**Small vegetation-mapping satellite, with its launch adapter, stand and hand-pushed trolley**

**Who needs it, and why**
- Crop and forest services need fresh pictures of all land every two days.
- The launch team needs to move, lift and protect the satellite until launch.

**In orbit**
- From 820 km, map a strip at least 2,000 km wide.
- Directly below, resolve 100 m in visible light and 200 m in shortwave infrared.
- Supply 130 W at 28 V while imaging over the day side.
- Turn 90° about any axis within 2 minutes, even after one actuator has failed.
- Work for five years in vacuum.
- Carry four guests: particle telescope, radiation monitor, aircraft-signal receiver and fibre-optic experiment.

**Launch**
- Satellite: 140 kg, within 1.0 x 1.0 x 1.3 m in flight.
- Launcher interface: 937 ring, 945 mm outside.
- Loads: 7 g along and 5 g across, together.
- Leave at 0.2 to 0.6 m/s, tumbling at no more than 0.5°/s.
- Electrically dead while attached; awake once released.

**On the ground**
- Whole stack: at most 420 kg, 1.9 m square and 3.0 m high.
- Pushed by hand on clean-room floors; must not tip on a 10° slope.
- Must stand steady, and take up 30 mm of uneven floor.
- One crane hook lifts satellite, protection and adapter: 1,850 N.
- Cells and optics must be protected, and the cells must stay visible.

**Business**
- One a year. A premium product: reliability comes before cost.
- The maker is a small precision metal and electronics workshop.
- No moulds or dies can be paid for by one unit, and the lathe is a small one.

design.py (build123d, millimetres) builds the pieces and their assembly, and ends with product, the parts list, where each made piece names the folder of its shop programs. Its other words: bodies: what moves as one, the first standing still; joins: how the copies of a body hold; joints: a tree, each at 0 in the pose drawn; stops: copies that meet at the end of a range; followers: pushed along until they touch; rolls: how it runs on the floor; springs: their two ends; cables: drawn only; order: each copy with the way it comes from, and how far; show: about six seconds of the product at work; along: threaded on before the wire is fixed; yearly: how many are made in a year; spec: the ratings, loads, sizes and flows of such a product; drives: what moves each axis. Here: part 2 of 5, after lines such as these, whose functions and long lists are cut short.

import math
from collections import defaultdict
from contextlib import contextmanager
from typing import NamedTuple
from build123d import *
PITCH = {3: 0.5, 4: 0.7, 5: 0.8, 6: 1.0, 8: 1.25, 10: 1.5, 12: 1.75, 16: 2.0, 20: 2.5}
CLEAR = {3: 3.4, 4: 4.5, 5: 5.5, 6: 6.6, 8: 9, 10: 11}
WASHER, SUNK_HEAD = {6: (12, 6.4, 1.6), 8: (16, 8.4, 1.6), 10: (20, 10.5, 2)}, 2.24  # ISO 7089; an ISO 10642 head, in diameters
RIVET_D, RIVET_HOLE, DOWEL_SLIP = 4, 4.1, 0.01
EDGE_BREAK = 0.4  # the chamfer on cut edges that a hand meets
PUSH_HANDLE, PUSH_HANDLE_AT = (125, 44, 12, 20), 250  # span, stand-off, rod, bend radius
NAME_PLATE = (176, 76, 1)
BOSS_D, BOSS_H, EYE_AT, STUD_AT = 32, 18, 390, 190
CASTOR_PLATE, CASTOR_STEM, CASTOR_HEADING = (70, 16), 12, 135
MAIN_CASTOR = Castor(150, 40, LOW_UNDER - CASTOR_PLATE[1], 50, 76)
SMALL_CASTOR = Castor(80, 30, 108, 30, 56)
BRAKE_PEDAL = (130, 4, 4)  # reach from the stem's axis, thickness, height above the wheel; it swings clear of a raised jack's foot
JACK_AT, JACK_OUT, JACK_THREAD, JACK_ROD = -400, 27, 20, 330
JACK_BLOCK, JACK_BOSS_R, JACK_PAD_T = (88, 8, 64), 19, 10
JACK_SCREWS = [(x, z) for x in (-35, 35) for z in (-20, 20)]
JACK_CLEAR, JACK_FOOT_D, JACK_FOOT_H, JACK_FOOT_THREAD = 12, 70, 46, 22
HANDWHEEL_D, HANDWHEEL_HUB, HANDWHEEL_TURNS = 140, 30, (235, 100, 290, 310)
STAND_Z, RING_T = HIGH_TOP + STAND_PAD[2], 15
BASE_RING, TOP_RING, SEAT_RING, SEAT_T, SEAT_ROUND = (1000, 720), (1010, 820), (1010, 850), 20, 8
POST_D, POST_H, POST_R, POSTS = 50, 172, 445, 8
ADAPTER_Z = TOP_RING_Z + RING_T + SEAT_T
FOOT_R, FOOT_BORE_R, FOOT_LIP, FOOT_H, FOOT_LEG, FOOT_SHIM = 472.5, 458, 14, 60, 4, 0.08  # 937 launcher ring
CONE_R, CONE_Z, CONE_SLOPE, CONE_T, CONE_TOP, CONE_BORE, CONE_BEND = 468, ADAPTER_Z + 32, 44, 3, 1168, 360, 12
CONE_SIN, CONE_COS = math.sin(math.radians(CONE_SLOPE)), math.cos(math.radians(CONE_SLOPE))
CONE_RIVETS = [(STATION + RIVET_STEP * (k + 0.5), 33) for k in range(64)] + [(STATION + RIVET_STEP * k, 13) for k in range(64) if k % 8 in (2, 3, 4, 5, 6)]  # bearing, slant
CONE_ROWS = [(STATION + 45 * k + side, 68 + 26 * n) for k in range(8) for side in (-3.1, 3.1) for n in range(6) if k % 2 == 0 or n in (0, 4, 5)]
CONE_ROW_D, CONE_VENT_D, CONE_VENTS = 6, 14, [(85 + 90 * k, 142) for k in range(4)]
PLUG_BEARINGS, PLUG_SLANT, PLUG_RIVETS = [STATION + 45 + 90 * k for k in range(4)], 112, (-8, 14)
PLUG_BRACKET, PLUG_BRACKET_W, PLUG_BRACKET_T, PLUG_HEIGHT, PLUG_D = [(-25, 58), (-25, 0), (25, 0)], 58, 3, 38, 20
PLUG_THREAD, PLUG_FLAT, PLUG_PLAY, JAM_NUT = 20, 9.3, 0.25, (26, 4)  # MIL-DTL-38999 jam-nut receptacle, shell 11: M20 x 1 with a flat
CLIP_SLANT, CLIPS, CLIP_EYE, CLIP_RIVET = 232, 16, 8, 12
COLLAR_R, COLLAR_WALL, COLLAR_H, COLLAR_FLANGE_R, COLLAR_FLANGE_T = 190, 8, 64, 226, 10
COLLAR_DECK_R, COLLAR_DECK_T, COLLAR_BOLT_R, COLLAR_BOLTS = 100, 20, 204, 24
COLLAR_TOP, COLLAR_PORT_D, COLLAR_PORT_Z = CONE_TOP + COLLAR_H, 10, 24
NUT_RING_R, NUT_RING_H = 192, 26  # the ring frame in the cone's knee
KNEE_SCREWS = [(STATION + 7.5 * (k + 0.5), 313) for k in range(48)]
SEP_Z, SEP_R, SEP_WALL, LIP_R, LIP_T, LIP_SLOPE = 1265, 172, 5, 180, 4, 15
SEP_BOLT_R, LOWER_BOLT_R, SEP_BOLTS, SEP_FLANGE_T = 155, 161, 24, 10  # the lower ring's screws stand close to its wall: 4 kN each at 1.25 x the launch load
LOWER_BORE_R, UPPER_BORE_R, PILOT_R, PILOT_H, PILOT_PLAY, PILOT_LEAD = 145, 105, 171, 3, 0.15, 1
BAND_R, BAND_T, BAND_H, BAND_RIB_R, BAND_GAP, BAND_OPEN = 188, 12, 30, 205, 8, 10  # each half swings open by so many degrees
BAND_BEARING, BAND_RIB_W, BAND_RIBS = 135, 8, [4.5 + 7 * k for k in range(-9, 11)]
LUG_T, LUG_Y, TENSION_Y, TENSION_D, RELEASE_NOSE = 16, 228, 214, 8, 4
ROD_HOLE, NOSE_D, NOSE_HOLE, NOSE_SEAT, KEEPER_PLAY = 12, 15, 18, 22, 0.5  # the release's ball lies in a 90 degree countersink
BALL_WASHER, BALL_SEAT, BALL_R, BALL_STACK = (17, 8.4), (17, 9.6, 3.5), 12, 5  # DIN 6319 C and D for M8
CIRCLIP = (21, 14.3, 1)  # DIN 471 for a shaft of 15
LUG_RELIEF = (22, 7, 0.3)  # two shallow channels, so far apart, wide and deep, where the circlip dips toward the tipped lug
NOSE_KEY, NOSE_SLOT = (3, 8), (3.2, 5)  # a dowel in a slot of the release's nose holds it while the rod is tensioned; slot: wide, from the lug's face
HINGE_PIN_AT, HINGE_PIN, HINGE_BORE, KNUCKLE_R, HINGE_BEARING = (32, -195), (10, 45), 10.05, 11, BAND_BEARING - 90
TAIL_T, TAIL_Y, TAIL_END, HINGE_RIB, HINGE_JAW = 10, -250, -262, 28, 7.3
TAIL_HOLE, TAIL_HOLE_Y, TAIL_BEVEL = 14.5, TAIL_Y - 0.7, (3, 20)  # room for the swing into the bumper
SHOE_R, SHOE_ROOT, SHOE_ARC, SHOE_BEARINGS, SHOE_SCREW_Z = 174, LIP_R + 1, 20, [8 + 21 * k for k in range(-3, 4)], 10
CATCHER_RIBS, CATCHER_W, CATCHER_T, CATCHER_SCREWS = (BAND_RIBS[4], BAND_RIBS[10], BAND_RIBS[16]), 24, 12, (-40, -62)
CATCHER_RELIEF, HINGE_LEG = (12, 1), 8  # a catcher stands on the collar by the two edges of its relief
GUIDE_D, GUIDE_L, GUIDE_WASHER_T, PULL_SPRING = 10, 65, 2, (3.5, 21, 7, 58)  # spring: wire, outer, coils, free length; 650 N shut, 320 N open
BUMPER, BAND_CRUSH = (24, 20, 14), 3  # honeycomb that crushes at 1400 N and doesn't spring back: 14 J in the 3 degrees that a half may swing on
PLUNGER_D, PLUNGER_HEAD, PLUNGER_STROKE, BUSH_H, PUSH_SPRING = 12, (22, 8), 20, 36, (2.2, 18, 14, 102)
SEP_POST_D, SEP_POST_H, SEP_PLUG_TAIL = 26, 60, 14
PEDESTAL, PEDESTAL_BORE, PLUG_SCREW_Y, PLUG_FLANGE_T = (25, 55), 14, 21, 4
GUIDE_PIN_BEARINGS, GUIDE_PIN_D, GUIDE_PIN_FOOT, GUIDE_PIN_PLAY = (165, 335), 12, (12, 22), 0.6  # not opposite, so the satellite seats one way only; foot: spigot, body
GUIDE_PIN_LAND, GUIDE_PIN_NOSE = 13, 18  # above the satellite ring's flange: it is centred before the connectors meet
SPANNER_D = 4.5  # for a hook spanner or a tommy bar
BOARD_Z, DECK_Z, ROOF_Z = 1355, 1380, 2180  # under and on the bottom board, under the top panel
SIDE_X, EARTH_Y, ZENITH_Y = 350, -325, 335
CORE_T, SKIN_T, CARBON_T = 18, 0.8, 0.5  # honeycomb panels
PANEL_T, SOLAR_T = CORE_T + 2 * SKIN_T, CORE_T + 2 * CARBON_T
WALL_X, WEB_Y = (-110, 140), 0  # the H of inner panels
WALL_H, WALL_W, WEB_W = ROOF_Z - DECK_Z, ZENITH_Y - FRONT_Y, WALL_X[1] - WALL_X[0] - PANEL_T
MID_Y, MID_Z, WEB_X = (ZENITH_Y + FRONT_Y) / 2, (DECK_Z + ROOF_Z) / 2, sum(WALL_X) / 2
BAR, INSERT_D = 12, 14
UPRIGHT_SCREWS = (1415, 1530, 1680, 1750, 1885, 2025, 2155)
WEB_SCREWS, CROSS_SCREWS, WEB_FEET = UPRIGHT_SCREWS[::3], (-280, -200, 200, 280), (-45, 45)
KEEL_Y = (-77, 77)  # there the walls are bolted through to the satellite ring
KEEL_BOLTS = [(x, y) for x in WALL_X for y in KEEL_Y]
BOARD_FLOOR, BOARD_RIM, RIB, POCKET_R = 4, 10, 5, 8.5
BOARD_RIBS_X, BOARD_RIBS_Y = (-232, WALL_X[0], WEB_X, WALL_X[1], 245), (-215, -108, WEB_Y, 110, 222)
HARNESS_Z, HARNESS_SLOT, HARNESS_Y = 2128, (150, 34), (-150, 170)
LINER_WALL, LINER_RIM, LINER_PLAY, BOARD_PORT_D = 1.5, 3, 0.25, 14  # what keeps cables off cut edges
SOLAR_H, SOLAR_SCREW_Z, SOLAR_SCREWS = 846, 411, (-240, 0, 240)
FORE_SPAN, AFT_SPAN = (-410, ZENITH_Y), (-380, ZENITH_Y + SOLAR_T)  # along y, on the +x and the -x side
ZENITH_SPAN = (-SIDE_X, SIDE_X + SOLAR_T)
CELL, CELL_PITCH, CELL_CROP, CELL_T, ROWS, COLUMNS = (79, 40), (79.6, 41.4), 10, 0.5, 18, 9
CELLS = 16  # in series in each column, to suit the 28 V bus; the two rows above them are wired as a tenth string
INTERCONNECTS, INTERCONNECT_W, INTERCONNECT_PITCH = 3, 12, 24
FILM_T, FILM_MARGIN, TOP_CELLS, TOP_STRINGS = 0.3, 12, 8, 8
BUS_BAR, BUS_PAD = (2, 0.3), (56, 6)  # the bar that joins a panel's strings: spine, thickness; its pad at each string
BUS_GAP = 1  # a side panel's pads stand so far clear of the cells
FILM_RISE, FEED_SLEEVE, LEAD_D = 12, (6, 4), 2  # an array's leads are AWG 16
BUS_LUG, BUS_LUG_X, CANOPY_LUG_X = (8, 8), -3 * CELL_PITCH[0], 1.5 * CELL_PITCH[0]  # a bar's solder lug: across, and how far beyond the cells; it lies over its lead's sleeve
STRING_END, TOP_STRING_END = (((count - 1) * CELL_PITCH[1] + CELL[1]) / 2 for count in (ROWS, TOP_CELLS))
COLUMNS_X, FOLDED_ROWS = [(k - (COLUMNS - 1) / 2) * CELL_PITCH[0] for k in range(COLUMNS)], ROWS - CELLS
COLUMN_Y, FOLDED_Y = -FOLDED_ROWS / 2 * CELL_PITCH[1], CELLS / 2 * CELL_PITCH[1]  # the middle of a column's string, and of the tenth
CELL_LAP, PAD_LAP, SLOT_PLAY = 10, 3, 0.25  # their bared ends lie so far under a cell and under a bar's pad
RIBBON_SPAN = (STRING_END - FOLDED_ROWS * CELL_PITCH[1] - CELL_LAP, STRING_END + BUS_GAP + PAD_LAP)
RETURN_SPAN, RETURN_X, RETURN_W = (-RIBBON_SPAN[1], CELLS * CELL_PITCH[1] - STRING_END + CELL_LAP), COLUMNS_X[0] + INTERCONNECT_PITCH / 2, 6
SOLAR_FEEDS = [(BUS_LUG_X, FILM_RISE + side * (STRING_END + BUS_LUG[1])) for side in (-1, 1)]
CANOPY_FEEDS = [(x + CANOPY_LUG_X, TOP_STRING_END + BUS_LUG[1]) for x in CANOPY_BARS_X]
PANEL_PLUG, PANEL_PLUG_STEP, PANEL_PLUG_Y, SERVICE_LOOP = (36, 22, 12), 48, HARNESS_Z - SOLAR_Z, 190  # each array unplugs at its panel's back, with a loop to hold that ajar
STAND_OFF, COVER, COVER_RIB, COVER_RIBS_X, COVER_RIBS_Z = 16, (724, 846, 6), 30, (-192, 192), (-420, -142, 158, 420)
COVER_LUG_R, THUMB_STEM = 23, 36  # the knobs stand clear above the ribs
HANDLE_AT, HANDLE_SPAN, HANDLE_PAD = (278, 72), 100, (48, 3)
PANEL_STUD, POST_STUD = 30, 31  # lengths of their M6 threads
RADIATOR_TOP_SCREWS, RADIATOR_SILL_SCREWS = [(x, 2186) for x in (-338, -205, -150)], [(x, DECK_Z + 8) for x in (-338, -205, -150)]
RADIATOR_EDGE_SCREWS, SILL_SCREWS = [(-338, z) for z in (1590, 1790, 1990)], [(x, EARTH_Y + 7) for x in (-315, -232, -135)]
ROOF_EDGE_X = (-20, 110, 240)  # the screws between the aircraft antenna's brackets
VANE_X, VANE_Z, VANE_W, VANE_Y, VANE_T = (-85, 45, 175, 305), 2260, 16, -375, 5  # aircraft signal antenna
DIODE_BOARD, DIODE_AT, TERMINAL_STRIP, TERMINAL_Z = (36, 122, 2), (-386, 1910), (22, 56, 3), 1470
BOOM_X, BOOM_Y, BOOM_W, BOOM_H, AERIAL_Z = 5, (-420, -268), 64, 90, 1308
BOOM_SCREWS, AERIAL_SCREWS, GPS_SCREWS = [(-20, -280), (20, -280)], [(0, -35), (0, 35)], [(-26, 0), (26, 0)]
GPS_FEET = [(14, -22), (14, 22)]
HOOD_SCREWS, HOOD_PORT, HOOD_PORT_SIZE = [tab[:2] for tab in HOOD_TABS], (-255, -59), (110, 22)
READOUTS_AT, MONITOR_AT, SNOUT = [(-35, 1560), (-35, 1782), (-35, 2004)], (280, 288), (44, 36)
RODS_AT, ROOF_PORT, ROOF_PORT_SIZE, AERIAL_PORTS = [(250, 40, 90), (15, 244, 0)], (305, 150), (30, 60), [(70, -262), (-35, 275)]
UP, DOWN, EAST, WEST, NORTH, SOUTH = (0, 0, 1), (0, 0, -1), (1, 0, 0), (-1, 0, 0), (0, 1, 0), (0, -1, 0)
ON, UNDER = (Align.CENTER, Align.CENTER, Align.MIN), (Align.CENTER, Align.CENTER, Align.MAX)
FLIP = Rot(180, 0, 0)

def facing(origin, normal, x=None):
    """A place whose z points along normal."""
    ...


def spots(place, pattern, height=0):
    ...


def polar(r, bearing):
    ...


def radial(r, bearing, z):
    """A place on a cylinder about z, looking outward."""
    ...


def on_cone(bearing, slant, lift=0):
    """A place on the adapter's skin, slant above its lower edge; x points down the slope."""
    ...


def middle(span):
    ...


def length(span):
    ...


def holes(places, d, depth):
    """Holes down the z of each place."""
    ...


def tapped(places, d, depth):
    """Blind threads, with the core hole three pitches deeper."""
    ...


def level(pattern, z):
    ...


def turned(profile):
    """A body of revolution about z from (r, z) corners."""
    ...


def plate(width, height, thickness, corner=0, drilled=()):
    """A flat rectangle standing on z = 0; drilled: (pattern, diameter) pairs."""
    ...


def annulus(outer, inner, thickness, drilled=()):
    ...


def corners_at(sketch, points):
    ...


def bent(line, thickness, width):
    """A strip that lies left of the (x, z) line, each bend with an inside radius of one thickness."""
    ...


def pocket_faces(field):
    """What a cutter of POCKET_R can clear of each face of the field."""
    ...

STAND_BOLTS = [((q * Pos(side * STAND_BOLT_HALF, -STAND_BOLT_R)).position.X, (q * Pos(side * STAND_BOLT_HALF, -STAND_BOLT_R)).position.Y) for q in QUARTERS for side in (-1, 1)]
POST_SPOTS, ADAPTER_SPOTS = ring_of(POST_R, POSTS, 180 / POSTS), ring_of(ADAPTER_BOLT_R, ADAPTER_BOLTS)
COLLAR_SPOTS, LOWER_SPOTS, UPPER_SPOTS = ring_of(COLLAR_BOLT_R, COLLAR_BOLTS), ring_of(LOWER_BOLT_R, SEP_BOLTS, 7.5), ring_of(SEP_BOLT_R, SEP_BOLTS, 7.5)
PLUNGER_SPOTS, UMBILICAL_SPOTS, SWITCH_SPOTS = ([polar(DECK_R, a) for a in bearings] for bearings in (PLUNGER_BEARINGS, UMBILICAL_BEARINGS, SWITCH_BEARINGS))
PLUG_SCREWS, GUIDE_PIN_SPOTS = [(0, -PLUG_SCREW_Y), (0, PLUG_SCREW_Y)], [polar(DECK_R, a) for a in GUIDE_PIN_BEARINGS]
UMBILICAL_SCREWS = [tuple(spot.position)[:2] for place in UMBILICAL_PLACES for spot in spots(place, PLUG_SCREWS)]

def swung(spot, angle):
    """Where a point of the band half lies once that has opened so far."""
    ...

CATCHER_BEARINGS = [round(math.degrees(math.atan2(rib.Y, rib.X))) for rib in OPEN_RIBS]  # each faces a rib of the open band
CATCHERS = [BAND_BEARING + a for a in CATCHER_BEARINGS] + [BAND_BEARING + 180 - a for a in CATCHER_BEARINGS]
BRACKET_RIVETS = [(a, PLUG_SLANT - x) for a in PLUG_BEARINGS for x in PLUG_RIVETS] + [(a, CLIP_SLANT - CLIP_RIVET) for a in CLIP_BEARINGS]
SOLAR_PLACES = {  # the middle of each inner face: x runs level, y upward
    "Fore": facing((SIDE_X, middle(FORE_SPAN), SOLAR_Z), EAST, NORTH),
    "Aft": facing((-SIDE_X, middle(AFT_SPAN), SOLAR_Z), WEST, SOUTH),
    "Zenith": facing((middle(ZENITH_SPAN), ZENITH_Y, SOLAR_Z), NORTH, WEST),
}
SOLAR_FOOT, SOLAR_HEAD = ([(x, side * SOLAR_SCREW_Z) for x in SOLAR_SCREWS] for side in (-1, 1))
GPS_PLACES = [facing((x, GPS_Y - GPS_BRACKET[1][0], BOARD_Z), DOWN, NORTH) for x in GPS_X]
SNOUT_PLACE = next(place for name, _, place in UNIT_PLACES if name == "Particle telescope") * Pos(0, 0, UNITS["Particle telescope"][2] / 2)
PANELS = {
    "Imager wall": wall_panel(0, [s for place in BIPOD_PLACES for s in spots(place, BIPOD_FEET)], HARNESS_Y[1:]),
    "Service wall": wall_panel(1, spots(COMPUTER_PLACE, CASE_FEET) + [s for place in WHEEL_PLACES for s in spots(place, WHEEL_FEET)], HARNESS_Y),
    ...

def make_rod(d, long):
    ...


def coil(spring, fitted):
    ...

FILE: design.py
def make_push_handle():
    span, reach, d, radius = PUSH_HANDLE
    with BuildPart() as handle:
        with BuildLine():
            FilletPolyline((-span / 2, 0), (-span / 2, -reach), (span / 2, -reach), (span / 2, 0), radius=radius)
        with BuildSketch(Plane((-span / 2, 0, 0), z_dir=SOUTH)):
            Circle(d / 2)
        sweep()
    return handle.part


def make_name_plate():
    return plate(*NAME_PLATE, 3)


def make_frame_boss():
    r = BOSS_D / 2
    return turned([(5, 0), (r, 0), (r, BOSS_H - 1), (r - 1, BOSS_H), (5, BOSS_H)])


def castor_stem(castor):
    top, race = castor.height, castor.crown / 2 - 6
    return turned([(0, top - 20), (12, top - 20), (12, top - 17.1), (8, top - 17.1), (8, top - 5), (race, top - 5), (race, top),
                   (CASTOR_STEM / 2, top), (CASTOR_STEM / 2, top + CASTOR_PLATE[1] - 1), (0, top + CASTOR_PLATE[1] - 1)])


def castor_fork(castor):
    top, r, half, axle = castor.height - 5.1, castor.crown / 2, castor.width / 2 + 0.3, castor.wheel / 2
    with BuildPart() as fork:
        add(turned([(8.1, top), (r - 4, top), (r, top - 5), (r, top - 11.9), (8.1, top - 11.9)]))
        for side in (-1, 1):
            with BuildSketch(Plane.XZ.offset(side * half)):
                Polygon((-0.55 * r, top - 8), (castor.trail - 13, axle - 5), (castor.trail + 13, axle), (0.6 * r + 8, top - 22), (0.6 * r, top - 8), align=None)
                with Locations((castor.trail, axle)):
                    Circle(14)
            extrude(amount=side * 3, dir=SOUTH)
            with BuildSketch(Plane.XZ.offset(side * (half + 3))):
                with Locations((castor.trail, axle)):
                    RegularPolygon(8, 6)
            extrude(amount=side * 5, dir=SOUTH)
        with Locations(Pos(castor.trail, 0, axle) * Rot(90, 0, 0)):
            Cylinder(5, 2 * half)
    return fork.part


def castor_wheel(castor):
    r, w = castor.wheel / 2, castor.width / 2
    half = [(5.1, w), (0.2 * r + 6, w), (0.2 * r + 8, w - 7), (0.72 * r, w - 7), (0.76 * r, w), (r - 4, w), (r, w - 5)]
    return turned([(x, -z) for x, z in half] + half[::-1])


def make_main_castor_stem():
    return castor_stem(MAIN_CASTOR)


def make_main_castor_fork():
    """With the pedal of its foot brake, as it stands released."""
    reach, thick, clear = BRAKE_PEDAL
    with BuildPart() as fork:
        add(castor_fork(MAIN_CASTOR))
        with Locations((10, 0, MAIN_CASTOR.wheel + clear)):
            Box(reach - 10, MAIN_CASTOR.width + 6, thick, align=(Align.MIN, Align.CENTER, Align.MIN))
    return fork.part


def make_main_castor_wheel():
    return castor_wheel(MAIN_CASTOR)


def make_small_castor_stem():
    return castor_stem(SMALL_CASTOR)


def make_small_castor_fork():
    return castor_fork(SMALL_CASTOR)


def make_small_castor_wheel():
    return castor_wheel(SMALL_CASTOR)


def make_jack_pad():
    return plate(JACK_BLOCK[0], JACK_BLOCK[2], JACK_PAD_T, 2, [(JACK_SCREWS, 6)])


def make_jack_block():
    wide, thick, high = JACK_BLOCK
    with BuildPart() as block:
        with BuildSketch() as plan:
            with Locations((0, JACK_OUT - thick / 2)):
                Rectangle(wide, thick)
            Rectangle(2 * JACK_BOSS_R, JACK_OUT - thick, align=(Align.CENTER, Align.MIN))
            Circle(JACK_BOSS_R)
            fillet(corners_at(plan, [(side * JACK_BOSS_R, JACK_OUT - thick) for side in (-1, 1)]), 7)
            Circle(JACK_THREAD / 2, mode=Mode.SUBTRACT)
        extrude(amount=high / 2, both=True)
        holes([facing((x, JACK_OUT, z), NORTH) for x, z in JACK_SCREWS], CLEAR[6], thick)
    return block.part


def make_foot_pad():
    """It stands still on the floor while the spindle turns."""
    r = JACK_FOOT_D / 2
    return turned([(0, 0), (r - 1, 0), (r, 1), (r, 7), (16, 19), (7.1, 19), (7.1, 15.1), (10.1, 15.1), (10.1, 9.95), (0, 9.95)])


def make_foot_swivel():
    with BuildPart() as swivel:
        add(turned([(0, 10), (10, 10), (10, 15), (7, 15), (7, 20), (0, 20)]))
        with BuildSketch(Plane.XY.offset(20)):
            RegularPolygon(15, 6, major_radius=False)
        extrude(amount=JACK_FOOT_H - 20)
        holes([Pos(0, 0, JACK_FOOT_H)], JACK_THREAD, JACK_FOOT_THREAD)
    return swivel.part


def make_handwheel():
    """Three spokes and an upright grip."""
    rim, z = HANDWHEEL_D / 2 - 9, HANDWHEEL_HUB - 2
    with BuildPart() as wheel:
        Cone(16, 19, HANDWHEEL_HUB, align=ON)
        with Locations((0, 0, z)):
            Torus(rim, 9)
        with Locations((0, 0, z - 3)), PolarLocations(rim / 2, 3):
            Box(rim, 13, 7)
        with Locations((rim, 0, z)):
            Cone(7, 10, 66, align=ON)
        holes([Pos(0, 0, HANDWHEEL_HUB)], JACK_THREAD, HANDWHEEL_HUB)
        holes([radial(20, 180, 10)], 6, 14)
    return wheel.part


# ================================================================ ring stand
def stand_ring(outer, inner, drilled):
    with BuildPart() as ring:
        add(annulus(outer, inner, RING_T))
        chamfer(ring.edges().filter_by(GeomType.CIRCLE), EDGE_BREAK)
        for pattern, d in drilled:
            holes(level(pattern, RING_T), d, RING_T)
    return ring.part


def make_stand_base_ring():
    return stand_ring(*BASE_RING, [(STAND_BOLTS + POST_SPOTS, CLEAR[10])])


def make_stand_post():
    r = POST_D / 2
    with BuildPart() as post:
        add(turned([(0, 0), (r - 1, 0), (r, 1), (r, POST_H - 1), (r - 1, POST_H), (0, POST_H)]))
        tapped([Pos(0, 0, POST_H), FLIP], 10, 20)
    return post.part


def make_stand_top_ring():
    return stand_ring(*TOP_RING, [(POST_SPOTS, CLEAR[10]), (ADAPTER_SPOTS, CLEAR[6])])


def make_seat_ring():
    with BuildPart() as ring:
        add(annulus(*SEAT_RING, SEAT_T, [(POST_SPOTS, 18), (ADAPTER_SPOTS, CLEAR[6])]))
        fillet(ring.faces().sort_by(Axis.Z)[-1].outer_wire().edges(), SEAT_ROUND)
    return ring.part


# ================================================================ launch adapter
def under_cone(depth, r=None, z=None):
    """The point at that radius or height (above the adapter's foot) on the cone that lies depth under the skin's face."""
    r0, z0 = CONE_R - depth * CONE_SIN, CONE_Z - ADAPTER_Z - depth * CONE_COS
    return (r, z0 + (r0 - r) * CONE_SIN / CONE_COS) if z is None else (r0 - (z - z0) * CONE_COS / CONE_SIN, z)


FOOT_NECK_R = CONE_R - CONE_T * CONE_SIN
FOOT_TIP_R = round(under_cone(CONE_T, z=FOOT_H)[0] - 3)
FOOT_OUTSIDE = [(FOOT_R, 0), (FOOT_R, FOOT_LIP), (FOOT_NECK_R, FOOT_LIP + 3), under_cone(CONE_T + FOOT_SHIM, FOOT_NECK_R), under_cone(CONE_T + FOOT_SHIM, z=FOOT_H)]
FOOT_INSIDE = [(FOOT_TIP_R, FOOT_H), under_cone(CONE_T + FOOT_LEG, FOOT_TIP_R), under_cone(CONE_T + FOOT_LEG, FOOT_BORE_R), (FOOT_BORE_R, 0)]
CONE_RISE = CONE_TOP - ADAPTER_Z


def make_adapter_foot():
    with BuildPart() as ring:
        add(turned(FOOT_OUTSIDE + FOOT_INSIDE))
        tapped([spot * FLIP for spot in level(ADAPTER_SPOTS, 0)], 6, 12)
        holes([Pos(0, 0, -ADAPTER_Z) * on_cone(*spot) for spot in CONE_RIVETS], RIVET_HOLE, CONE_T + FOOT_LEG + 1)
    return ring.part


def make_adapter_cone():
    knees = [under_cone(0, z=CONE_RISE), under_cone(CONE_T, z=CONE_RISE - CONE_T)]
    down = Pos(0, 0, -ADAPTER_Z)
    with BuildPart() as cone:
        with BuildSketch(Plane.XZ) as section:
            Polygon(under_cone(CONE_T, FOOT_NECK_R), under_cone(0, CONE_R), knees[0], (CONE_BORE / 2, CONE_RISE), (CONE_BORE / 2, CONE_RISE - CONE_T), knees[1], align=None)
            fillet(corners_at(section, knees[:1]), CONE_BEND + CONE_T)
            fillet(corners_at(section, knees[1:]), CONE_BEND)
            chamfer(corners_at(section, [under_cone(0, CONE_R)]), EDGE_BREAK)
        revolve(axis=Axis.Z)
        for pattern, d in ((CONE_RIVETS + BRACKET_RIVETS, RIVET_HOLE), (KNEE_SCREWS, CLEAR[5]), (CONE_ROWS, CONE_ROW_D), (CONE_VENTS, CONE_VENT_D)):
            holes([down * on_cone(*spot, 1) for spot in pattern], d, CONE_T + 2)
        holes(level(COLLAR_SPOTS, CONE_RISE), CLEAR[6], CONE_T)
    return cone.part


NUT_RING_TOP = CONE_RISE - CONE_T
NUT_RING_FOOT, KNEE_CUT = NUT_RING_TOP - NUT_RING_H, CONE_BEND * math.tan(math.radians(CONE_SLOPE / 2))
NUT_RING_SLOPE = [under_cone(CONE_T + FOOT_SHIM, z=z) for z in (NUT_RING_TOP - KNEE_CUT * CONE_SIN, NUT_RING_FOOT + 3)]
NUT_RING_OUTSIDE = [(under_cone(CONE_T, z=NUT_RING_TOP)[0] - KNEE_CUT, NUT_RING_TOP), *NUT_RING_SLOPE, (NUT_RING_SLOPE[1][0], NUT_RING_FOOT)]
NUT_RING_INSIDE = [(NUT_RING_R, NUT_RING_FOOT), (NUT_RING_R, NUT_RING_TOP)]


def make_nut_ring():
    """It fills the cone's knee, and leads the collar's load into the sloping skin."""
    with BuildPart() as ring:
        add(turned(NUT_RING_OUTSIDE + NUT_RING_INSIDE))
        tapped(level(COLLAR_SPOTS, NUT_RING_TOP), 6, 15)
        tapped([Pos(0, 0, -ADAPTER_Z) * on_cone(*spot, -CONE_T) for spot in KNEE_SCREWS], 5, 10)
    return ring.part


COLLAR_OUTSIDE = [(COLLAR_FLANGE_R, 0), (COLLAR_FLANGE_R, COLLAR_FLANGE_T), (COLLAR_R, COLLAR_FLANGE_T), (COLLAR_R, COLLAR_H)]
COLLAR_INSIDE = [(COLLAR_DECK_R, COLLAR_H), (COLLAR_DECK_R, COLLAR_H - COLLAR_DECK_T), (COLLAR_R - COLLAR_WALL, COLLAR_H - COLLAR_DECK_T), (COLLAR_R - COLLAR_WALL, 0)]


def make_adapter_collar():
    with BuildPart() as collar:
        add(turned(COLLAR_OUTSIDE + COLLAR_INSIDE))
        holes(level(COLLAR_SPOTS, COLLAR_FLANGE_T), CLEAR[6], COLLAR_FLANGE_T)
        tapped(level(LOWER_SPOTS, COLLAR_H), 6, 12)
        for pattern, d in ((PLUNGER_SPOTS + SWITCH_SPOTS, 20), (UMBILICAL_SPOTS, PEDESTAL_BORE), (UMBILICAL_SCREWS, CLEAR[4]), (GUIDE_PIN_SPOTS, GUIDE_PIN_FOOT[0] + 0.1)):
            holes(level(pattern, COLLAR_H), d, COLLAR_DECK_T)
        tapped([radial(COLLAR_R, a, SEP_Z - CONE_TOP + z) for a in CATCHERS + [HINGE_BEARING] for z in CATCHER_SCREWS], 5, 10)
        holes([radial(COLLAR_R, a, COLLAR_PORT_Z) for a in PLUG_BEARINGS[1::2]], COLLAR_PORT_D, COLLAR_WALL + 1)
    return collar.part


def make_plug_bracket():
    with BuildPart() as bracket:
        add(bent(PLUG_BRACKET, PLUG_BRACKET_T, PLUG_BRACKET_W))
        holes([Pos(x, 0, PLUG_BRACKET_T) for x in PLUG_RIVETS], RIVET_HOLE, PLUG_BRACKET_T)
        with BuildSketch(Plane((PLUG_BRACKET[0][0], 0, PLUG_HEIGHT), UP, EAST)):
            Circle(PLUG_D / 2 + PLUG_PLAY)
            split(bisect_by=Plane.YZ.offset(PLUG_FLAT + PLUG_PLAY), keep=Keep.BOTTOM)
        extrude(amount=PLUG_BRACKET_T, mode=Mode.SUBTRACT)
    return bracket.part


def make_umbilical_socket():
    """A jam-nut receptacle, size 11, with its backshell below z = 0."""
    with BuildPart() as socket:
        add(turned([(0, -40), (5, -40), (7, -28), (11, -26), (11, -4), (15, -4), (15, 0), (PLUG_D / 2, 0), (PLUG_D / 2, PLUG_THREAD), (0, PLUG_THREAD)]))
        with Locations((PLUG_FLAT, 0)):
            Box(PLUG_D, PLUG_D, PLUG_THREAD, align=(Align.MIN, Align.CENTER, Align.MIN), mode=Mode.SUBTRACT)
    return socket.part


def make_jam_nut():
    with BuildPart() as nut:
        with BuildSketch():
            RegularPolygon(JAM_NUT[0] / 2, 6, major_radius=False)
            Circle(PLUG_D / 2, mode=Mode.SUBTRACT)
        extrude(amount=JAM_NUT[1])
    return nut.part


def make_dust_cap():
    return turned([(PLUG_D / 2, 0), (15, 0), (15, 15), (13, 17), (0, 17), (0, 14), (PLUG_D / 2, 14)])


def make_cable_clip():
    with BuildPart() as clip:
        with Locations((CLIP_RIVET / 2, 0)):
            Box(CLIP_RIVET + 12, 10, 2, align=ON)
        holes([Pos(CLIP_RIVET, 0, 2)], RIVET_HOLE, 2)
        with Locations(Pos(0, 0, CLIP_EYE) * Rot(90, 0, 0)):
            Cylinder(6.5, 8)
            Cylinder(4.5, 8, mode=Mode.SUBTRACT)
    return clip.part


# ================================================================ separation joint
def lip(r):
    """Half the height of the two clamped lips at that radius."""
    return LIP_T + (LIP_R - r) * math.tan(math.radians(LIP_SLOPE))


LOWER_H, UPPER_H, SEP_BORE_R = SEP_Z - COLLAR_TOP, BOARD_Z - SEP_Z, SEP_R - SEP_WALL
LOWER_OUTSIDE = [(SEP_R, -LOWER_H), (SEP_R, -lip(SEP_R)), (LIP_R, -LIP_T), (LIP_R, 0)]
LOWER_PILOT = [(PILOT_R - PILOT_PLAY, 0), (PILOT_R - PILOT_PLAY, PILOT_H - PILOT_LEAD), (PILOT_R - PILOT_PLAY - PILOT_LEAD, PILOT_H)]
LOWER_INSIDE = [(SEP_BORE_R, PILOT_H), (SEP_BORE_R, SEP_FLANGE_T - LOWER_H), (LOWER_BORE_R, SEP_FLANGE_T - LOWER_H), (LOWER_BORE_R, -LOWER_H)]
UPPER_OUTSIDE = [(LIP_R, 0), (LIP_R, LIP_T), (SEP_R, lip(SEP_R)), (SEP_R, UPPER_H)]
UPPER_INSIDE = [(UPPER_BORE_R, UPPER_H), (UPPER_BORE_R, UPPER_H - SEP_FLANGE_T), (SEP_BORE_R, UPPER_H - SEP_FLANGE_T), (SEP_BORE_R, PILOT_H + 0.2), (PILOT_R, PILOT_H + 0.2), (PILOT_R, 0)]


def make_lower_ring():
    with BuildPart() as ring:
        add(turned(LOWER_OUTSIDE + LOWER_PILOT + LOWER_INSIDE))
        holes(level(LOWER_SPOTS, SEP_FLANGE_T - LOWER_H), CLEAR[6], SEP_FLANGE_T)
    return ring.part


def make_satellite_ring():
    with BuildPart() as ring:
        add(turned(UPPER_OUTSIDE + UPPER_INSIDE))
        for pattern, d in ((UPPER_SPOTS + KEEL_BOLTS, CLEAR[6]), (UMBILICAL_SPOTS, PEDESTAL_BORE), (UMBILICAL_SCREWS, 4), (SWITCH_SPOTS, 12), (GUIDE_PIN_SPOTS, GUIDE_PIN_D + GUIDE_PIN_PLAY)):
            holes(level(pattern, UPPER_H), d, SEP_FLANGE_T)
    return ring.part


NOSE_KEY_SPOT = facing((BAND_GAP + LUG_T / 2, LUG_Y, 0), NORTH)

def band_half(side, lug_hole, seat=None):
    """It swings about its knuckle toward side * x, when the spring presses its tail inward; the lug lies at +y."""
    outer, (pin_x, pin_y) = BAND_R + BAND_T, HINGE_PIN_AT
    with BuildPart() as band:
        with BuildSketch() as plan:
            Circle(outer)
            Circle(BAND_R, mode=Mode.SUBTRACT)
            split(bisect_by=Plane.YZ.offset(BAND_GAP))
            Rectangle(pin_x, LUG_Y, align=(Align.MIN, Align.MAX), mode=Mode.SUBTRACT)
            for bearing in BAND_RIBS:
                with Locations(Rot(0, 0, bearing) * Pos(outer - 2, 0)):
                    Rectangle(BAND_RIB_R - outer + 2, BAND_RIB_W, align=(Align.MIN, Align.CENTER))
            with Locations((BAND_GAP, LUG_Y)):
                Rectangle(LUG_T, LUG_Y - BAND_R - 2, align=(Align.MIN, Align.MAX))
            with Locations(HINGE_PIN_AT):
                Circle(KNUCKLE_R)
                Rectangle(TAIL_T, pin_y - TAIL_END, align=(Align.CENTER, Align.MAX))
            with Locations((pin_x - TAIL_T / 2, TAIL_END)):
                Polygon((0, 0), (TAIL_BEVEL[0], 0), (0, TAIL_BEVEL[1]), align=None, mode=Mode.SUBTRACT)
            hollow = [v for v in plan.vertices() if v.X > BAND_GAP + 1 and (abs(math.hypot(v.X, v.Y) - outer) < 0.01 or abs(math.dist((v.X, v.Y), HINGE_PIN_AT) - KNUCKLE_R) < 0.01)]
            fillet([v for v in hollow if abs(v.X - pin_x) < 2 * KNUCKLE_R or math.hypot(v.X, v.Y) > BAND_R + 1], 4.2)
        extrude(amount=BAND_H / 2, both=True)
        holes([Pos(pin_x, pin_y, BAND_H / 2)], HINGE_BORE, BAND_H)
        holes([facing((pin_x + TAIL_T / 2, TAIL_HOLE_Y, 0), EAST)], TAIL_HOLE, TAIL_T)
        lug = facing((BAND_GAP + LUG_T, TENSION_Y, 0), EAST)
        holes([lug], lug_hole, LUG_T)
        if seat:
            with Locations(lug):
                Cone(lug_hole / 2, seat / 2, (seat - lug_hole) / 2, align=UNDER, mode=Mode.SUBTRACT)
            holes([NOSE_KEY_SPOT], NOSE_KEY[0], NOSE_KEY[1])
            apart, wide, deep = LUG_RELIEF
            with Locations((BAND_GAP, TENSION_Y, 0)), GridLocations(0, apart, 1, 2):
                Box(deep, wide, BAND_H, align=(Align.MIN, Align.CENTER, Align.CENTER), mode=Mode.SUBTRACT)
        holes([radial(outer, a, SHOE_SCREW_Z) for a in SHOE_BEARINGS], CLEAR[4], BAND_T + 1)
        if side < 0:
            mirror(about=Plane.YZ, mode=Mode.REPLACE)
    return band.part


def make_band_half():
    """The release's ball bears in its lug."""
    return band_half(1, NOSE_HOLE, NOSE_SEAT)


def make_left_band_half():
    """The tension rod passes its lug."""
    return band_half(-1, ROD_HOLE)


def make_band_hinge():
    """x is the distance from the adapter's axis, y the height above the separation plane. Its screws are tightened after the band."""
    jaw, pin_r, leg = BAND_H / 2 + 0.2, -HINGE_PIN_AT[1], COLLAR_R + HINGE_LEG
    high, near, foot = jaw + HINGE_JAW, pin_r - KNUCKLE_R, CATCHER_SCREWS[1] - 7
    with BuildPart() as hinge:
        with BuildSketch() as side:
            Polygon((COLLAR_R, foot), (leg, foot), (leg, -high), (-TAIL_END, -high), (-TAIL_END, high), (near, high), (near, -high), (COLLAR_R, -high), align=None)
            fillet(corners_at(side, [(leg, -high), (COLLAR_R, -high)]), 5.2)
        extrude(amount=HINGE_RIB / 2, both=True)
        with Locations((pin_r, 0)), GridLocations(0, jaw + high, 1, 2):
            Box(2 * KNUCKLE_R, HINGE_JAW, 2 * (HINGE_PIN_AT[0] + KNUCKLE_R))
        holes([facing((pin_r, high, side * HINGE_PIN_AT[0]), NORTH) for side in (-1, 1)], HINGE_PIN[0], 2 * high)
        holes([Pos(-TAIL_Y, 0, HINGE_RIB / 2)], 8, HINGE_RIB)
        holes([facing((leg, y, 0), EAST) for y in CATCHER_SCREWS], CLEAR[5], HINGE_LEG)
    return hinge.part


def make_wedge_shoe():
    root, top = SHOE_ROOT, BAND_H / 2
    with BuildPart() as shoe:
        with BuildSketch(Plane.XZ.rotated((0, 0, -SHOE_ARC / 2))):
            Polygon((SHOE_R, -top), (BAND_R, -top), (BAND_R, top), (SHOE_R, top), (SHOE_R, lip(SHOE_R)), (root, lip(root)), (root, -lip(root)), (SHOE_R, -lip(SHOE_R)), align=None)
        revolve(axis=Axis.Z, revolution_arc=SHOE_ARC)
        holes([radial(BAND_R, 0, SHOE_SCREW_Z)], 4, BAND_R - SHOE_R + 1)
    return shoe.part


RIB_CORNERS = [swung(Rot(0, 0, CATCHER_RIBS[1]) * Pos(BAND_RIB_R, side * BAND_RIB_W / 2), BAND_OPEN) for side in (-1, 1)]
CATCHER_STOP = round(max(corner.dot(Vector(polar(1, CATCHER_BEARINGS[1]))) for corner in RIB_CORNERS), 1) + BUMPER[2]
CATCHER_SOLE = round(math.sqrt(COLLAR_R ** 2 - (CATCHER_RELIEF[0] / 2) ** 2), 1)


def make_band_catcher():
    """x is the distance from the adapter's axis, y the height above the separation plane."""
    jaw, back, leg, foot = BAND_H / 2 + 0.2, CATCHER_STOP + CATCHER_T, COLLAR_R + CATCHER_T, CATCHER_SCREWS[1] - 7
    with BuildPart() as catcher:
        with BuildSketch() as side:
            Polygon((CATCHER_SOLE, foot), (leg, foot), (leg, -jaw - CATCHER_T), (back, -jaw - CATCHER_T), (back, jaw + 5), (BAND_R + 6, jaw + 5), (BAND_R + 6, jaw), (CATCHER_STOP, jaw),
                    (CATCHER_STOP, -jaw), (CATCHER_SOLE, -jaw), align=None)
            fillet(corners_at(side, [(leg, -jaw - CATCHER_T)]), 4.5)
            with Locations(*((CATCHER_STOP - 1.5, y) for y in (jaw - 1.5, 1.5 - jaw))):
                Circle(3.2, mode=Mode.SUBTRACT)
        extrude(amount=CATCHER_W / 2, both=True)
        with Locations((CATCHER_SOLE, foot)):
            Box(CATCHER_RELIEF[1], -foot, CATCHER_RELIEF[0], align=(Align.MIN, Align.MIN, Align.CENTER), mode=Mode.SUBTRACT)
        holes([facing((leg, y, 0), EAST) for y in CATCHER_SCREWS], CLEAR[5], CATCHER_T)
    return catcher.part


def make_bumper():
    return plate(*BUMPER)


def make_guide_screw():
    """ISO 7379 shoulder screw, from its shoulder."""
    with BuildPart() as screw:
        add(turned([(0, -13), (4, -13), (4, 0), (GUIDE_D / 2, 0), (GUIDE_D / 2, GUIDE_L), (8, GUIDE_L), (8, GUIDE_L + 7), (0, GUIDE_L + 7)]))
        with BuildSketch(Plane.XY.offset(GUIDE_L + 7)):
            RegularPolygon(2.5, 6, major_radius=False)
        extrude(amount=-4, mode=Mode.SUBTRACT)
    return screw.part


PULL_FITTED = HINGE_RIB / 2 + GUIDE_L - GUIDE_WASHER_T - HINGE_PIN_AT[0] - TAIL_T / 2


def make_pull_spring():
    """Squeezed between a band half's tail and the guide screw's head, it swings that half open."""
    return coil(PULL_SPRING, PULL_FITTED)


NOSE_BALL_R = (NOSE_HOLE + NOSE_SEAT) / 4 * math.sqrt(2)  # it touches the middle of the countersink
NOSE_BALL_Z = NOSE_BALL_R * math.sqrt(2) - NOSE_SEAT / 2
CIRCLIP_Z = -LUG_T - KEEPER_PLAY - CIRCLIP[2]


def make_release_housing():
    """Its nose holds the split nut, and its shoulder is a ball; z = 0 is the lug's face."""
    r, nose, root, tip = NOSE_SEAT / 2 + 1, NOSE_D / 2, CIRCLIP[1] / 2, CIRCLIP_Z - 1.5
    shoulder = [(x, NOSE_BALL_Z - math.sqrt(NOSE_BALL_R ** 2 - x ** 2)) for x in (nose, r)]
    with BuildPart() as housing:
        with BuildSketch(Plane.XZ):
            with BuildLine():
                Polyline(shoulder[1], (r, 36), (5, 40), (0, 40), (0, 0.1 - RELEASE_NOSE), (TENSION_D / 2 + 0.3, 0.1 - RELEASE_NOSE), (5.8, -RELEASE_NOSE - 5), (5.8, tip), (nose, tip),
                         (nose, CIRCLIP_Z), (root, CIRCLIP_Z), (root, CIRCLIP_Z + 1.1), (nose, CIRCLIP_Z + 1.1), shoulder[0])
                RadiusArc(*shoulder, -NOSE_BALL_R)
            make_face()
        revolve(axis=Axis.Z)
        with Locations((0, 0, -NOSE_SLOT[1])):
            Box(NOSE_SLOT[0], NOSE_D, -tip, align=(Align.CENTER, Align.MIN, Align.MAX), mode=Mode.SUBTRACT)
    return housing.part


def make_circlip():
    with BuildPart() as clip:
        add(annulus(*CIRCLIP))
        Box(CIRCLIP[0], 2, CIRCLIP[2], align=(Align.MIN, Align.CENTER, Align.MIN), mode=Mode.SUBTRACT)
    return clip.part


SEAT_SLOPE, SEAT_RIM = math.radians(30), BALL_SEAT[0] / 2 - 1
BALL_Z = BALL_SEAT[2] - SEAT_RIM * math.tan(SEAT_SLOPE) + BALL_R / math.cos(SEAT_SLOPE)


def make_conical_seat():
    r, bore, high = BALL_SEAT[0] / 2, BALL_SEAT[1] / 2, BALL_SEAT[2]
    return turned([(bore, 0), (r, 0), (r, high), (SEAT_RIM, high), (bore, high - (SEAT_RIM - bore) * math.tan(SEAT_SLOPE))])


def make_spherical_washer():
    """As it lies in its seat, which stands on z = 0."""
    with BuildPart() as washer:
        add(annulus(*BALL_WASHER, BALL_STACK))
        with Locations((0, 0, BALL_Z)):
            Sphere(BALL_R, mode=Mode.INTERSECT)
    return washer.part


TENSION_L = 2 * (BAND_GAP + LUG_T) - RELEASE_NOSE + BALL_STACK + 11


def make_tension_rod():
    return make_rod(TENSION_D, TENSION_L)


def make_plunger_bush():
    bore, r = PLUNGER_D / 2, 14
    with BuildPart() as bush:
        add(turned([(bore, -COLLAR_DECK_T - 2), (9, -COLLAR_DECK_T - 2), (10, -COLLAR_DECK_T - 1), (10, -4), (8.2, -4), (8.2, 0), (r, 0), (r, BUSH_H - 1), (r - 1, BUSH_H), (bore, BUSH_H)]))
        holes([radial(r, 90, BUSH_H - 8)], SPANNER_D, r)
    return bush.part


PLUNGER_TOP = BOARD_Z - SEP_FLANGE_T
PLUNGER_L = PLUNGER_TOP - (COLLAR_TOP - COLLAR_DECK_T - 2) + PLUNGER_STROKE
PUSH_FITTED = PLUNGER_TOP - PLUNGER_HEAD[1] - COLLAR_TOP - BUSH_H


def make_plunger():
    r, head = PLUNGER_D / 2 - 0.03, PLUNGER_HEAD[0] / 2
    with BuildPart() as plunger:
        add(turned([(0, -PLUNGER_L), (r - 0.5, -PLUNGER_L), (r, 0.5 - PLUNGER_L), (r, -PLUNGER_HEAD[1]), (head, -PLUNGER_HEAD[1]), (head, -1), (head - 1, 0), (0, 0)]))
        tapped([Pos(0, 0, -PLUNGER_L) * FLIP], 6, 12)
    return plunger.part


def make_stop_washer():
    return annulus(18, CLEAR[6], 2)


def make_push_spring():
    return coil(PUSH_SPRING, PUSH_FITTED)


def make_connector_post():
    """A separation switch stands on it."""
    r = SEP_POST_D / 2
    with BuildPart() as post:
        add(turned([(0, -COLLAR_DECK_T - 2), (9, -COLLAR_DECK_T - 2), (10, -COLLAR_DECK_T - 1), (10, -4), (8.2, -4), (8.2, 0), (r, 0), (r, SEP_POST_H - 1), (r - 1, SEP_POST_H), (0, SEP_POST_H)]))
        holes([radial(r, 90, SEP_POST_H / 2)], SPANNER_D, 2 * r)
    return post.part


def make_plug_pedestal():
    """Two screws at each end clock the plug to the collar."""
    with BuildPart() as pedestal:
        Box(*PEDESTAL, SEP_POST_H, align=ON)
        holes([Pos(0, 0, SEP_POST_H)], PEDESTAL_BORE, SEP_POST_H)
        tapped(level(PLUG_SCREWS, SEP_POST_H) + [spot * FLIP for spot in level(PLUG_SCREWS, 0)], 4, 12)
    return pedestal.part


def make_guide_pin():
    (spigot, stem), r, seat = (d / 2 for d in GUIDE_PIN_FOOT), GUIDE_PIN_D / 2, PLUNGER_TOP - COLLAR_TOP
    foot, land = 0.5 - COLLAR_DECK_T, seat + GUIDE_PIN_LAND
    with BuildPart() as pin:
        add(turned([(0, foot), (spigot - 0.5, foot), (spigot, foot + 0.5), (spigot, 0), (stem, 0), (stem, seat - 12), (r, seat - 3), (r, land), (2, land + GUIDE_PIN_NOSE), (0, land + GUIDE_PIN_NOSE)]))
        tapped([Pos(0, 0, foot) * FLIP], 6, 15)
    return pin.part


SEP_REACH = PLUNGER_TOP - COLLAR_TOP - SEP_POST_H


def make_separation_plug():
    """Its keyed shell floats 1.5 each way in the flange."""
    with BuildPart() as plug:
        add(plate(*PEDESTAL, PLUG_FLANGE_T, 3, [(PLUG_SCREWS, CLEAR[4])]))
        add(turned([(0, -SEP_PLUG_TAIL), (5, -SEP_PLUG_TAIL), (5, 0), (12, 0), (12, 26), (10.5, 28), (0, 28)]))
    return plug.part


def make_separation_socket():
    with BuildPart() as socket:
        with Locations((0, 0, -PLUG_FLANGE_T)):
            add(plate(30, PEDESTAL[1], PLUG_FLANGE_T, 3, [(PLUG_SCREWS, CLEAR[4])]))
        add(turned([(0, 9), (6.8, 9), (6.8, 0), (14.5, 0), (14.5, 16 - SEP_REACH), (13.6, 16 - SEP_REACH), (12.1, 18 - SEP_REACH), (12.1, 28.1 - SEP_REACH), (0, 28.1 - SEP_REACH)]))
    return socket.part


def make_separation_switch():
    """As it stands on its post, with the plunger pressed in."""
    return turned([(0, 9), (6, 9), (6, 0), (10, 0), (10, -36), (3, -36), (3, 3 - SEP_REACH), (11, 3 - SEP_REACH), (11, -SEP_REACH), (0, -SEP_REACH)])


# ================================================================ satellite structure
def flat(places):
    return [(place.position.X, place.position.Y) for place in places]


BOARD_BOLTS = [(x, y) for x in WALL_X for y in CROSS_SCREWS] + [(WEB_X + x, WEB_Y) for x in WEB_FEET]
BOARD_EDGE_SPOTS = [spot for place in SOLAR_PLACES.values() for spot in spots(place, SOLAR_FOOT)]
BOARD_UNDER_SPOTS = [(BOOM_X + x, y) for x, y in BOOM_SCREWS] + flat(s for place in GPS_PLACES for s in spots(place, GPS_FEET))


def make_bottom_board():
    thick, xs, ys = DECK_Z - BOARD_Z, (-SIDE_X + BOARD_RIM, *BOARD_RIBS_X, SIDE_X - BOARD_RIM), (EARTH_Y + BOARD_RIM, *BOARD_RIBS_Y, ZENITH_Y - BOARD_RIM)
    with BuildSketch() as field:
        for x in zip(xs, xs[1:]):
            for y in zip(ys, ys[1:]):
                with Locations((middle(x), middle(y))):
                    Rectangle(length(x) - RIB, length(y) - RIB)
        add(Circle(SEP_BOLT_R + 9, mode=Mode.PRIVATE) - Circle(SEP_BOLT_R - 9, mode=Mode.PRIVATE), mode=Mode.SUBTRACT)
        with Locations(*BOARD_BOLTS, *KEEL_BOLTS, *BOARD_UNDER_SPOTS, *SWITCH_SPOTS, *flat(spot * Pos(0, 0, -12) for spot in BOARD_EDGE_SPOTS)):
            Circle(11, mode=Mode.SUBTRACT)
    with BuildPart() as board:
        with Locations((0, (EARTH_Y + ZENITH_Y) / 2)):
            Box(2 * SIDE_X, ZENITH_Y - EARTH_Y, thick, align=ON)
        extrude([Pos(0, 0, thick) * face for face in pocket_faces(field.sketch)], amount=thick - BOARD_FLOOR, dir=DOWN, mode=Mode.SUBTRACT)
        for pattern, d in ((BOARD_BOLTS + KEEL_BOLTS + SILL_SCREWS, CLEAR[6]), (UMBILICAL_SPOTS + SWITCH_SPOTS + GUIDE_PIN_SPOTS + AERIAL_PORTS, BOARD_PORT_D), (flat([SNOUT_PLACE]), SNOUT[0] + 4)):
            holes(level(pattern, thick), d, thick)
        tapped([spot * FLIP for spot in level(UPPER_SPOTS, 0)], 6, 12)
        tapped([spot * FLIP for spot in level(BOARD_UNDER_SPOTS, 0)], 4, 11)
        tapped([Pos(0, 0, -BOARD_Z) * spot for spot in BOARD_EDGE_SPOTS], 6, 13)
    return board.part


def layer(name, inset, thickness, threaded_d, plain_d, neck_d):
    panel = PANELS[name]
    with BuildPart() as sheet:
        with BuildSketch():
            Rectangle(panel.size[0] - 2 * inset, panel.size[1] - 2 * inset)
            for places, d in ((panel.threaded, threaded_d), (panel.plain, plain_d), (panel.necks, neck_d), (panel.feeds, FEED_SLEEVE[0] + 0.1)):
                if places:
                    with Locations(*panel.flat(places)):
                        Circle(d / 2, mode=Mode.SUBTRACT)
            for place, width, height in panel.windows:
                with Locations(*panel.flat([place])):
                    RectangleRounded(width, height, 4, mode=Mode.SUBTRACT)
        extrude(amount=thickness)
    return sheet.part


def skin(name):
    return layer(name, 0, PANELS[name].skin, CLEAR[4], PANELS[name].bore, CLEAR[8])


def core(name):
    return layer(name, BAR * PANELS[name].barred, CORE_T, *[INSERT_D + 0.1] * 3)


def make_imager_wall_skin():
    return skin("Imager wall")


def make_imager_wall_core():
    return core("Imager wall")


def make_service_wall_skin():
    return skin("Service wall")


def make_service_wall_core():
    return core("Service wall")


def make_web_skin():
    return skin("Web")


def make_web_core():
    return core("Web")


def make_roof_skin():
    return skin("Roof")


def make_roof_core():
    return core("Roof")


def make_earth_panel_skin():
    return skin("Earth panel")


def make_earth_panel_core():
    return core("Earth panel")


def make_fore_panel_skin():
    return skin("Fore panel")


def make_fore_panel_core():
    return core("Fore panel")


def make_aft_panel_skin():
    return skin("Aft panel")


def make_aft_panel_core():
    return core("Aft panel")


def make_zenith_panel_skin():
    return skin("Zenith panel")


def make_zenith_panel_core():
    return core("Zenith panel")


def make_canopy_skin():
    return skin("Canopy")


def make_canopy_core():
    return core("Canopy")


def liner(size):
    """It lines a panel's window, from its rim on z = 0 down."""
    with BuildPart() as part:
        for grow, height in ((LINER_WALL + LINER_RIM, LINER_WALL), (LINER_WALL, -PANEL_T)):
            with BuildSketch():
                RectangleRounded(size[0] + 2 * grow, size[1] + 2 * grow, 4 + grow)
                RectangleRounded(*size, 4, mode=Mode.SUBTRACT)
            extrude(amount=height)
    return part.part


def make_slot_liner():
    return liner(HARNESS_SLOT)


def make_hood_port_liner():
    return liner(HOOD_PORT_SIZE)


def make_roof_port_liner():
    return liner(ROOF_PORT_SIZE)


def insert(bore):
    """A spool that the potting compound fills."""
    r, waist = INSERT_D / 2, INSERT_D / 2 - 1.5
    return turned([(bore / 2, 0), (r, 0), (r, 5), (waist, 5), (waist, CORE_T - 5), (r, CORE_T - 5), (r, CORE_T), (bore / 2, CORE_T)])


def make_threaded_insert():
    return insert(4)


def make_plain_insert():
    return insert(CLEAR[6])


def make_post_insert():
    return insert(CLEAR[8])


def edge_bar(long, threads):
    """It lies along x; the threads pass along y."""
    with BuildPart() as bar:
        Box(long, BAR, CORE_T)
        holes([facing((x, BAR / 2, 0), NORTH) for x in threads], 6, BAR)
    return bar.part


def make_upright_bar():
    return edge_bar(WALL_H, [z - MID_Z for z in UPRIGHT_SCREWS])


def make_cross_bar():
    return edge_bar(WALL_W - 2 * BAR, [y - MID_Y for y in CROSS_SCREWS + KEEL_Y])


def make_web_bar():
    return edge_bar(WEB_W - 2 * BAR, WEB_FEET)


def make_roof_fore_bar():
    return edge_bar(WALL_W - 2 * BAR, [middle(FORE_SPAN) + y - MID_Y for y in SOLAR_SCREWS])


def make_roof_aft_bar():
    return edge_bar(WALL_W - 2 * BAR, [middle(AFT_SPAN) + y - MID_Y for y in SOLAR_SCREWS])


def make_roof_zenith_bar():
    return edge_bar(2 * SIDE_X, [middle(ZENITH_SPAN) + x for x in SOLAR_SCREWS])


def make_roof_earth_bar():
    with BuildPart() as bar:
        add(edge_bar(2 * SIDE_X, VANE_X + ROOF_EDGE_X))
        holes([facing((x, BAR / 2, z - ROOF_Z - PANEL_T / 2), NORTH) for x, z in RADIATOR_TOP_SCREWS], 6, BAR)
    return bar.part


# ================================================================ solar panels, covers and lifting gear
def cell_string(count):
    """Cells joined by three interconnects each; the cropped corner holds the bypass diode."""
    w, h = CELL[0] / 2, CELL[1] / 2
    with BuildPart() as string:
        with BuildSketch():
            with GridLocations(0, CELL_PITCH[1], 1, count):
                Polygon((-w, -h), (w, -h), (w, h - CELL_CROP), (w - CELL_CROP, h), (-w, h), align=None)
            with GridLocations(INTERCONNECT_PITCH, 0, INTERCONNECTS, 1):
                Rectangle(INTERCONNECT_W, (count - 1) * CELL_PITCH[1])
        extrude(amount=CELL_T)
    return string.part


def strips(columns, span, play=0):
    """A strip in line with each interconnect of the columns at these x, over that span of y."""
    with BuildSketch() as sketch:
        with Locations(*((x, middle(span)) for x in columns)), GridLocations(INTERCONNECT_PITCH, 0, INTERCONNECTS, 1):
            Rectangle(INTERCONNECT_W + 2 * play, length(span) + 2 * play)
    return sketch.sketch


def make_cell_string():
    """Tabs lead from its minus end to the lower bar; from its plus end, insulated ribbons pass under the tenth string to the upper bar."""
    with BuildPart() as string:
        add(Pos(0, COLUMN_Y) * cell_string(CELLS))
        extrude(strips([0], (-STRING_END - BUS_GAP, -STRING_END)), amount=CELL_T)
        extrude(strips([0], RIBBON_SPAN), amount=-FILM_T)
    return string.part


def make_folded_cell_string():
    """It winds up and down through the two top rows: from the return lead under its lower left cell to the plus tabs on its upper right one."""
    pair, top = cell_string(FOLDED_ROWS), STRING_END - FOLDED_Y
    with BuildPart() as string:
        with GridLocations(CELL_PITCH[0], 0, COLUMNS, 1):
            add(pair)
        with BuildSketch():
            with Locations(*((x + CELL_PITCH[0] / 2, (-1) ** k * CELL_PITCH[1] / 2) for k, x in enumerate(COLUMNS_X[:-1]))):
                Rectangle(INTERCONNECT_W, INTERCONNECT_W)
        extrude(amount=CELL_T)
        extrude(strips(COLUMNS_X[-1:], (top, top + BUS_GAP)), amount=CELL_T)
    return string.part


def make_return_lead():
    return plate(RETURN_W, length(RETURN_SPAN), FILM_T)


def make_short_cell_string():
    return cell_string(TOP_CELLS)


def film(strings, cells, feeds):
    return plate(strings * CELL_PITCH[0] - 0.6, cells * CELL_PITCH[1] + 2 * FILM_MARGIN, FILM_T, drilled=[(feeds, FEED_SLEEVE[1])])


def make_feed_sleeve():
    return annulus(*FEED_SLEEVE, SOLAR_T)


def make_insulating_film():
    with BuildPart() as sheet:
        add(film(COLUMNS, ROWS, [(x, y - FILM_RISE) for x, y in SOLAR_FEEDS]))
        extrude(strips(COLUMNS_X, RIBBON_SPAN, SLOT_PLAY), amount=FILM_T, mode=Mode.SUBTRACT)
        with Locations((RETURN_X, middle(RETURN_SPAN))):
            Box(RETURN_W + 2 * SLOT_PLAY, length(RETURN_SPAN) + 2 * SLOT_PLAY, FILM_T, align=ON, mode=Mode.SUBTRACT)
    return sheet.part


def make_canopy_film():
    return film(TOP_STRINGS, TOP_CELLS, CANOPY_FEEDS)


def bus_bar(strings, lug_x=None, gap=0):
    """The cells end at y = 0, and the strings are soldered to its pads; the lead is soldered into its lug's eye."""
    with BuildPart() as bar:
        with BuildSketch():
            with Locations((0, gap + BUS_PAD[1])):
                Rectangle((strings - 1) * CELL_PITCH[0], BUS_BAR[0], align=(Align.CENTER, Align.MAX))
            with Locations((0, gap)), GridLocations(CELL_PITCH[0], 0, strings, 1):
                Rectangle(*BUS_PAD, align=(Align.CENTER, Align.MIN))
            if lug_x is not None:
                with Locations((lug_x, BUS_LUG[1])):
                    Circle(BUS_LUG[0] / 2)
                    Circle(LEAD_D / 2, mode=Mode.SUBTRACT)
        extrude(amount=BUS_BAR[1])
    return bar.part


def make_bus_bar():
    return bus_bar(COLUMNS, BUS_LUG_X, BUS_GAP)


def make_canopy_bus_bar():
    return bus_bar(TOP_STRINGS // 2, CANOPY_LUG_X)


def make_canopy_link_bar():
    return bus_bar(TOP_STRINGS)


def make_panel_connector():
    """A receptacle on a bonded foot, with its plug along x."""
    with BuildPart() as connector:
        add(plate(*PANEL_PLUG[:2], 2, 2))
        Box(PANEL_PLUG[0] - 6, PANEL_PLUG[1] - 6, PANEL_PLUG[2], align=ON)
    return connector.part


def make_terminal_strip():
    return plate(*TERMINAL_STRIP, 2)


def make_diode_board():
    return plate(*DIODE_BOARD, 2)


def stud(d, long):
    """The profile of a male thread below z = 0, with its relief."""
    r, root = d / 2, d / 2 - 0.7 * PITCH[d]
    return [(0, -long), (root, -long), (r, -long + r - root), (r, -2 * PITCH[d]), (root, -2 * PITCH[d]), (root, 0)]


def make_panel_stud():
    """It holds a solar panel, and carries the cover."""
    with BuildPart() as part:
        add(turned(stud(6, PANEL_STUD) + [(7, 0), (7, STAND_OFF), (0, STAND_OFF)]))
        tapped([Pos(0, 0, STAND_OFF)], 4, 9)
        with GridLocations(16, 0, 2, 1):
            Box(4, 14, STAND_OFF, align=ON, mode=Mode.SUBTRACT)
    return part.part


def make_thumb_screw():
    return turned([(0, -12), (2, -12), (2, 0), (4, 0), (4, THUMB_STEM), (8, THUMB_STEM), (8, THUMB_STEM + 8), (0, THUMB_STEM + 8)])


HANDLE_SPOTS = [(side * HANDLE_AT[0], HANDLE_AT[1] + end * HANDLE_SPAN / 2) for side in (-1, 1) for end in (-1, 1)]
COVER_SCREWS = SOLAR_FOOT + SOLAR_HEAD[::2]


def make_cover_pane():
    """The handles' screws lie flush with the face that looks at the cells."""
    sunk = SUNK_HEAD * 6 / 2
    with BuildPart() as pane:
        with BuildSketch():
            RectangleRounded(*COVER[:2], 3)
            with Locations(*COVER_SCREWS):
                Circle(COVER_LUG_R)
        extrude(amount=COVER[2])
        holes(level(COVER_SCREWS, COVER[2]), CLEAR[4], COVER[2])
        holes(level(HANDLE_SPOTS, COVER[2]), CLEAR[6], COVER[2])
        with Locations(*HANDLE_SPOTS):
            Cone(sunk, CLEAR[6] / 2, sunk - CLEAR[6] / 2, align=ON, mode=Mode.SUBTRACT)
    return pane.part
